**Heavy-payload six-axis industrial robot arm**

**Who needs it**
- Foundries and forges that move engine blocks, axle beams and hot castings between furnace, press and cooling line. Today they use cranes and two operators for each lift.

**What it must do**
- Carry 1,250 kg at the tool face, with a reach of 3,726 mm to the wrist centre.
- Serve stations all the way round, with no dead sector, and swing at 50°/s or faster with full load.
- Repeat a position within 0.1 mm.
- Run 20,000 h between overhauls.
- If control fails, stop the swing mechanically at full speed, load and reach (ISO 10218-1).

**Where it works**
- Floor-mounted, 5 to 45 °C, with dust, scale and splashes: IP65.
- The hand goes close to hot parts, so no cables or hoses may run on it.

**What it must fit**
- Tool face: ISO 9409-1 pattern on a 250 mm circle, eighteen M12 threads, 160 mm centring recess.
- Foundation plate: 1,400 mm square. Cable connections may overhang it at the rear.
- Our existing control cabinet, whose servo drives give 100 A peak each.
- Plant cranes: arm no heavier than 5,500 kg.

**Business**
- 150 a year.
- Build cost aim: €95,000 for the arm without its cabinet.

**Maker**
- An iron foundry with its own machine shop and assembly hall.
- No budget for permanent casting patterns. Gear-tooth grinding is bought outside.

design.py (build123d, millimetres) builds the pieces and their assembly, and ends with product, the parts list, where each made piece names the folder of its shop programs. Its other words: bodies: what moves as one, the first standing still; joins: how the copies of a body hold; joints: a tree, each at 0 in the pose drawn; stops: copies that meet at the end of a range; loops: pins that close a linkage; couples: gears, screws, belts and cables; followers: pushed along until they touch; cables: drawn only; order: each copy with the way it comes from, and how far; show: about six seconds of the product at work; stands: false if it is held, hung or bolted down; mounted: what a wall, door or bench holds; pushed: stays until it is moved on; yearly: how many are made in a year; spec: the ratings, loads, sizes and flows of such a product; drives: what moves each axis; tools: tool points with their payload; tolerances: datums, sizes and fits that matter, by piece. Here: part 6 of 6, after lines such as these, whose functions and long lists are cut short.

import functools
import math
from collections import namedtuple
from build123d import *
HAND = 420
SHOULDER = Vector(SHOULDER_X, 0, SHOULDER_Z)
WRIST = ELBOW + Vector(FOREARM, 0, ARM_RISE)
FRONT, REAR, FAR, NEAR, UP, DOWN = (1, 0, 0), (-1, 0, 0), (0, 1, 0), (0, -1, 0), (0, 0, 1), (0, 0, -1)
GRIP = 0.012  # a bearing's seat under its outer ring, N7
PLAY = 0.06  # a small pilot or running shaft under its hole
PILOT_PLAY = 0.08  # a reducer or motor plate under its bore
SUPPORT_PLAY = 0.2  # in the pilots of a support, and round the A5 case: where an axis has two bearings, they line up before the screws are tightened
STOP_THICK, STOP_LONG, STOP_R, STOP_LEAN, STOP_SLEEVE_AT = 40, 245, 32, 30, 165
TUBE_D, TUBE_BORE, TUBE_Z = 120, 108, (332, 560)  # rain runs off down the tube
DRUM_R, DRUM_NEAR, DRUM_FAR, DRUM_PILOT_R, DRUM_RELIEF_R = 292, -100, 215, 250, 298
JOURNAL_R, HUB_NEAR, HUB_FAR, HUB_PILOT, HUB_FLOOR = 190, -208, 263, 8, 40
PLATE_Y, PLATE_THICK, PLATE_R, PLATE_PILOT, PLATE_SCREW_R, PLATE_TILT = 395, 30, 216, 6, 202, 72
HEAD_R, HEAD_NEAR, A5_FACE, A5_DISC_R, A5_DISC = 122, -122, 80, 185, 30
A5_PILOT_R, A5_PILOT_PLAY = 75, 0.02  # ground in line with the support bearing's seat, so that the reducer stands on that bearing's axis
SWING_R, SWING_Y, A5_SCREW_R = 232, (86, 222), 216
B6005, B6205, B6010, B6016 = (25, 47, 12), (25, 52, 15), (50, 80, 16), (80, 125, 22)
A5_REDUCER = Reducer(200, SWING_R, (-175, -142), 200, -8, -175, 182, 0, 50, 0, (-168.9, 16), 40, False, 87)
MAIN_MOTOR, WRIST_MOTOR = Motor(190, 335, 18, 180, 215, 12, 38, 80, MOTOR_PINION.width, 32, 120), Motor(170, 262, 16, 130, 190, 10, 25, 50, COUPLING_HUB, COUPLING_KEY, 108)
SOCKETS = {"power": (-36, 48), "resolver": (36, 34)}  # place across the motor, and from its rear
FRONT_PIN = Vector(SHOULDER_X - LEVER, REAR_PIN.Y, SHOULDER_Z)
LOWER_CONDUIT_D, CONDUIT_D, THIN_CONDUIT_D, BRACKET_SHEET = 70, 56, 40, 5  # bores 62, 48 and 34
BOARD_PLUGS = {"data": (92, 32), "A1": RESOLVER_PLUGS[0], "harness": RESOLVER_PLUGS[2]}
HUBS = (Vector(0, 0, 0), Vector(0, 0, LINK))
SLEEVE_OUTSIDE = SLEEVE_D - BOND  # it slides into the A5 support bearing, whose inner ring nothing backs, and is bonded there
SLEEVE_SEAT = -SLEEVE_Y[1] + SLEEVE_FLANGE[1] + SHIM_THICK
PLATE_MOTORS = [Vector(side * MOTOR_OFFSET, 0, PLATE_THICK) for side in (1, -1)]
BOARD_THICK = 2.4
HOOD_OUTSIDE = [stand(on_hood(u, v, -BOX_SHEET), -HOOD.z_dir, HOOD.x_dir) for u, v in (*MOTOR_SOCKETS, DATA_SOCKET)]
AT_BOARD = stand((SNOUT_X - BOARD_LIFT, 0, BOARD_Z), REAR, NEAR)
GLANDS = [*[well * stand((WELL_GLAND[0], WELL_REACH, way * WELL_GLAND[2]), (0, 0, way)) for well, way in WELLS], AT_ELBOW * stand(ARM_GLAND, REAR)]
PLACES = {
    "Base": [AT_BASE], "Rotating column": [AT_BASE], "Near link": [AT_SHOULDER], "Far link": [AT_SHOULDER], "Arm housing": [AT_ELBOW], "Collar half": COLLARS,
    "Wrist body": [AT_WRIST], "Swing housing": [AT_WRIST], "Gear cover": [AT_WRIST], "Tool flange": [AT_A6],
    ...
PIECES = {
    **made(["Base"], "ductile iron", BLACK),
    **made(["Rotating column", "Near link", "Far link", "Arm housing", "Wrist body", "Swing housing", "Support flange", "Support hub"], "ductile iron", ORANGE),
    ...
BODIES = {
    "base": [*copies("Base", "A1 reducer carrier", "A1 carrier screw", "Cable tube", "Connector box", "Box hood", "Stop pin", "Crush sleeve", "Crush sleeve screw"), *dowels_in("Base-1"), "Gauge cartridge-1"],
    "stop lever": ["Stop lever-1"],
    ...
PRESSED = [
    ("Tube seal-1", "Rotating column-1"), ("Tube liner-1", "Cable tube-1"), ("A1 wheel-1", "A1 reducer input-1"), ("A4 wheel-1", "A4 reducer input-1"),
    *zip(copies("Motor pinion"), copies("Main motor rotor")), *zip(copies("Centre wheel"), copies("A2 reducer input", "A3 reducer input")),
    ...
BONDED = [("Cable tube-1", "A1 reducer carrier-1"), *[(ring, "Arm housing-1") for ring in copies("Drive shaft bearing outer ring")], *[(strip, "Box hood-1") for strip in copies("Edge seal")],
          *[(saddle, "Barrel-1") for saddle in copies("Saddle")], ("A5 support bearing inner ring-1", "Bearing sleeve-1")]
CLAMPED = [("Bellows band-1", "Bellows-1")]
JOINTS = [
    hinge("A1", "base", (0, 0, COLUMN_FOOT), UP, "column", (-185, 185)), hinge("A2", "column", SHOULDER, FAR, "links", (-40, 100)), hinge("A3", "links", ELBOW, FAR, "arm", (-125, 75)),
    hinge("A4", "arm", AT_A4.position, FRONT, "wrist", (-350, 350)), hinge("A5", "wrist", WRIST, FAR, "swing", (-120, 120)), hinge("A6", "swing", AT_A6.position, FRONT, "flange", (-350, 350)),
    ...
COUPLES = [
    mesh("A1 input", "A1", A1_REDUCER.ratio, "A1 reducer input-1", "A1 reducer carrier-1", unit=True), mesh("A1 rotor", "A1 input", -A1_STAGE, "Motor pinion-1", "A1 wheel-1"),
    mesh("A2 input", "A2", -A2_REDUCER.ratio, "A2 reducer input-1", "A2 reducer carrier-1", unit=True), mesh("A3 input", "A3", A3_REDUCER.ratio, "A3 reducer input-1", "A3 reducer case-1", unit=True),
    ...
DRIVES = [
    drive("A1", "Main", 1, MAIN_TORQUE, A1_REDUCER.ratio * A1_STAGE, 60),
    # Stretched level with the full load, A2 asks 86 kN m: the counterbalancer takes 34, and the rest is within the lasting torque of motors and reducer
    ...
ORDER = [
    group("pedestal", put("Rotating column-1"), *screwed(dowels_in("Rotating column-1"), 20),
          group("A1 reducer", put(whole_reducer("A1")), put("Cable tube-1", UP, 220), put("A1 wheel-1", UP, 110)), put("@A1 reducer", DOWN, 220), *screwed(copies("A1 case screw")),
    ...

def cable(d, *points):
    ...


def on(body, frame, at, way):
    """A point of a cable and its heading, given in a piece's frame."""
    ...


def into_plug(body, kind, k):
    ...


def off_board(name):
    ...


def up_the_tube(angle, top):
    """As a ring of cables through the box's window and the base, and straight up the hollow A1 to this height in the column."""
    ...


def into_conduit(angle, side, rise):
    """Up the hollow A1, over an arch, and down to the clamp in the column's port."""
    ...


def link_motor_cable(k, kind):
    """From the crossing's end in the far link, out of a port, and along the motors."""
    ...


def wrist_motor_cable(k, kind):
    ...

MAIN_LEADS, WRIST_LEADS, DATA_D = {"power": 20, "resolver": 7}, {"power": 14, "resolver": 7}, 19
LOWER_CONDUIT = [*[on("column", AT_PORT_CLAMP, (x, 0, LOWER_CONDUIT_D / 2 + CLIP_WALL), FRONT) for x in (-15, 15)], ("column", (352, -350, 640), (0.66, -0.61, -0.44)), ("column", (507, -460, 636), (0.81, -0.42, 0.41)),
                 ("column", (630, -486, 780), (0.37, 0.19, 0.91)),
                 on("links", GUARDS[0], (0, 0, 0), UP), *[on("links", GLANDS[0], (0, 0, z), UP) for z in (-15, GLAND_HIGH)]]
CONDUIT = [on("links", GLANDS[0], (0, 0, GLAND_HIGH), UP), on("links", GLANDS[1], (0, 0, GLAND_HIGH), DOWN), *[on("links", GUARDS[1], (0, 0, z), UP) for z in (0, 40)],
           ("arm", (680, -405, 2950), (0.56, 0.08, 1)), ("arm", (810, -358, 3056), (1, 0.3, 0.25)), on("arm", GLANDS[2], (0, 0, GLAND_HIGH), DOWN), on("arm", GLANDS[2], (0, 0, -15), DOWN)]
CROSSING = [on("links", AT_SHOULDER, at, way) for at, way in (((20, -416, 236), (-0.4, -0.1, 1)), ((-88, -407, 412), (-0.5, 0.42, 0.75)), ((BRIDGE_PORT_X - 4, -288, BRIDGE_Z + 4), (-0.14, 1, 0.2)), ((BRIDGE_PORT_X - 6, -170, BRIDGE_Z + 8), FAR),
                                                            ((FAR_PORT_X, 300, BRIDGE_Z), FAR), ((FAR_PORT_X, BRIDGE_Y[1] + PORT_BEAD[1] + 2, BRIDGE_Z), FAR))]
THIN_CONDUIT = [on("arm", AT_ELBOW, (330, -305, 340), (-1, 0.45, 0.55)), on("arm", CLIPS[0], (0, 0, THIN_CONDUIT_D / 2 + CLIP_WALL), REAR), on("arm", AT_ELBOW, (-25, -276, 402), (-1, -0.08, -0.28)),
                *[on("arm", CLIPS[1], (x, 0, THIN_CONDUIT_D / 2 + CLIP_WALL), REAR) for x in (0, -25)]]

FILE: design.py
# Rails, all from the cabinet through the sockets of the connector box:
#   600 V DC link, switched by one servo drive a motor: 38 A lasting and 100 A peak to each main motor over 25 mm2 and a 120 A plug, 25 A and 65 A to each wrist motor over 10 mm2 and a 70 A plug.
#     The power leads are loose, thin-walled single cores for 125 C (8.9 and 5.9 across), in a braid where they leave the conduits; they fill 53 % of the lower conduit.
#     With seven circuits in one conduit at 40 C (0.55), 25 mm2 bears 58 A and 10 mm2 33 A by the table for 90 C of IEC 60364-5-52; with all at their lasting current the conduit sheds 30 W a metre.
#     Each motor socket has 100 A contacts for two motors: 1 feeds A1 and A4, 2 both A2 motors, 3 both A3 motors, 4 A5 and A6. Every motor has a protective earth core.
#   24 V brake rail from the safety board's brake outputs: 1.8 A a main brake, 1.2 A a wrist brake, on a pair beside each motor's power cores. The stop circuit in the cabinet cuts drives and brake rail.
#   24 V, 0.3 A through the data socket to the resolver board, which makes 12 V, 5 V and 3.3 V, excites each of the eight resolvers by a driver of its own, reads them and the winding sensors, and answers on RS-485.
# The A1 harness is held only in the box's window and by the port clamp, 1.5 m apart; it twists over its upright run, and the arch at the top gives the length that this takes.
# The conduits are held by their glands alone: each wear guard is clamped on its conduit, and the 730 mm from the upper gland to the arm's bend to a half circle of 200 at the forward end of A3.
# Sealing modules pack the cables in the box's window, foam plugs close the ports of column and links round them, and tape seals the box's lips; they are left undrawn
# Each run as its motor, motor socket and place there, its angle in the tube, and its place in the conduit
A1_RUNS = [(6, 0, -25, -162, (-16, 15)), (2, 1, -25, 90, (18, 8.5)), (3, 1, 25, 54, (16.5, -11.5)), (4, 2, 25, 18, (-5, 0.5)), (5, 2, -25, -18, (-2.5, -19.5)), (7, 3, 25, -54, (-18, -12)), (8, 3, -25, -90, (-22, 2))]
CABLES = [
    *[cable((MAIN_LEADS if k <= 5 else WRIST_LEADS)["power"], on("base", HOOD_OUTSIDE[socket], (0, v, -22), DOWN), *into_conduit(angle, *lane)) for k, socket, v, angle, lane in A1_RUNS],
    cable(DATA_D, off_board("harness"), ("base", (-600, -14, 200), (0, -0.9, -0.5)), *into_conduit(-126, 1, 20)),
    cable(MAIN_LEADS["power"], on("base", HOOD_OUTSIDE[0], (0, 25, -22), DOWN), *up_the_tube(126, TUBE_Z[1]), ("column", (-50, 100, 640), (-0.55, 0.8, 0.15)), ("column", (-145, 134, 650), REAR), into_plug("column", "power", 1)),
    cable(MAIN_LEADS["resolver"], off_board("A1"), ("base", (-570, 62, 206), (0, -0.8, -0.6)), *up_the_tube(162, TUBE_Z[1]), ("column", (-50, 70, 660), (-0.2, 0.8, 0.5)), into_plug("column", "resolver", 1)),
    cable(10, on("base", HOOD_OUTSIDE[-1], (0, 0, -18), DOWN), on("base", AT_BOARD, (*BOARD_PLUGS["data"], BOARD_THICK + 9), DOWN)),
    cable(6, on("base", HOOD_OUTSIDE[0], (0, -48, -22), DOWN), on("base", PLACES["Box screw"][2], (0, 0, 8), DOWN)),  # protective earth, from the hood's socket to box and base
    *[cable(6, on(body, GLANDS[k], at, way), on(body, PLACES["Bracket screw, thread lock"][screw], (0, 0, 8), DOWN))  # earth straps, from the harness to near link and arm
      for body, k, at, way, screw in (("links", 1, (0, 0, -15), DOWN, 2), ("arm", 2, (0, 0, -15), DOWN, 5))],
    cable(LOWER_CONDUIT_D, *LOWER_CONDUIT), cable(CONDUIT_D, *CONDUIT), cable(LOWER_CONDUIT_D, *CROSSING), cable(THIN_CONDUIT_D, *THIN_CONDUIT),
    *[link_motor_cable(k, kind) for k in (2, 3, 4, 5) for kind in SOCKETS], *[wrist_motor_cable(k, kind) for k in (6, 7, 8) for kind in SOCKETS],
]


def pilots(size, datums, *places, position=0.05):
    """Datums: the face on which the piece seats, and a pilot."""
    return {"general": "ISO 2768-mK", "datums": [tuple(Vector(at)) for at in datums], "features": [{"at": tuple(Vector(at)), "size": size, "position": position, "ra": 1.6} for at in places]}


def drum_pilots(at):
    near, far = [Vector(at) + Vector(0, y, DRUM_PILOT_R) for y in (DRUM_NEAR + 8, DRUM_FAR - 8)]
    return pilots("H8", [Vector(at) + Vector(0, DRUM_FAR, DRUM_PILOT_R + 5), far], near, far, position=0.1)


def link_pilots(y, way):
    lower, upper = [hub + Vector(JOURNAL_R, y + way * HUB_PILOT / 2, 0) for hub in HUBS]
    return pilots("H8", [(JOURNAL_R - 5, y, 0), lower], lower, upper, position=0.25)


def far_link_pilots():
    """Each motor plate's seat is cut with the link on a spigot in that hub's pilot, and is true to that pilot within 0.1."""
    hubs, seats_at = link_pilots(HUB_FAR, -1), [tuple(hub + Vector(PLATE_R, PLATE_Y + PLATE_PILOT / 2, 0)) for hub in HUBS]
    return {**hubs, "features": [*hubs["features"], *[{"at": at, "size": "H8", "ra": 1.6} for at in seats_at]]}


def motor_plate_pilots():
    rim = (PLATE_R - PILOT_PLAY / 2, 0, PLATE_PILOT / 2)
    motors = pilots("H7", [(0, PLATE_R - 10, 0), rim], *[at + Vector(0, MAIN_MOTOR.pilot / 2, -3) for at in PLATE_MOTORS], position=0.08)
    return {**motors, "features": [{"at": rim, "size": "h7", "ra": 1.6}, *motors["features"]]}


A5_PILOT, A5_SEAT = (A5_PILOT_R, A5_FACE - 4, 0), ((B6016[1] - GRIP) / 2, HEAD_NEAR + B6016[2] / 2, 0)
# Both links must sit on the same two axes: their pilots are bored in one set-up, to one centre distance, and the play of the supports' pilots takes up what is left
TOLERANCES = {
    "Rotating column": drum_pilots(SHOULDER), "Arm housing": drum_pilots((0, 0, 0)), "Near link": link_pilots(HUB_NEAR, 1), "Far link": far_link_pilots(),
    **{name: pilots("h8", [(face_r, 0, 0), pilot], pilot) for name, r, face_r in (("Support flange", DRUM_PILOT_R, DRUM_R - 8), ("Support hub", JOURNAL_R, JOURNAL_R - 8)) for pilot in [(r - SUPPORT_PLAY / 2, 0, -6)]},
    "Motor plate": motor_plate_pilots(),
    "Wrist body": pilots("H6", [(A5_PILOT_R + 20, A5_FACE, 0), A5_PILOT], A5_PILOT, A5_SEAT, position=0.02),
    "Swing housing": pilots("H7", [(A5_REDUCER.body + 5, SWING_Y[1], 0), (A5_REDUCER.body + SUPPORT_PLAY / 2, SWING_Y[1] - 20, 0)], ((SLEEVE_OUTSIDE + PLAY / 2) / 2, SLEEVE_SEAT + 15, 0), position=0.1),
}

product = {
    "name": "Heavy-payload six-axis industrial robot arm, 1250 kg",
    "yearly": 150,
    "pieces": PIECES,
    "bodies": BODIES,
    "joins": [[*pair, kind] for kind, pairs in (("press", PRESSED), ("glue", BONDED), ("clamp", CLAMPED)) for pair in pairs],
    "joints": JOINTS,
    "loops": [{"between": ["rod", "links"], "at": tuple(FRONT_PIN), "axis": FAR}],
    "stops": [{"joint": "stop lever", "at": at, "between": ["Stop lever-1", f"Crush sleeve-{k}"]} for k, at in ((1, 0), (2, 2 * STOP_LEAN))],
    "followers": [{"joint": "stop lever", "between": ["Stop lever-1", "Rotating column-1"], "pushed": True}],
    "couples": COUPLES,
    "drives": DRIVES,
    "tools": [{"on": "Tool flange-1", "at": tuple(WRIST + Vector(HAND, 0, 0)), "payload_kg": 1250}],
    "cables": CABLES,
    "order": ORDER,
    "show": [{"move": {"A1": -50, "A2": 45, "A3": -10, "A5": 55}, "seconds": 1.5}, {"move": {"A2": 10, "A3": -25, "A5": 105, "A6": 90}, "seconds": 1.2},
             {"move": {"A1": 60, "A4": 90, "A5": 30, "A6": -180}, "seconds": 2}, {"move": {"A2": 75, "A3": -65, "A4": 0, "A5": -10}, "seconds": 1.5},
             {"move": {"A1": 0, "A2": 0, "A3": 0, "A5": 0, "A6": 0}, "seconds": 1.8}],
    "tolerances": TOLERANCES,
    "stands": False,
    "mounted": ["Base-1"],
    "spec": {"grams": 4700000, "ip": 65, "mates": [["Tool flange-1", "PCD 250"]], "loads": [{"in": "Barrel-1", "bar": 350}]},
}
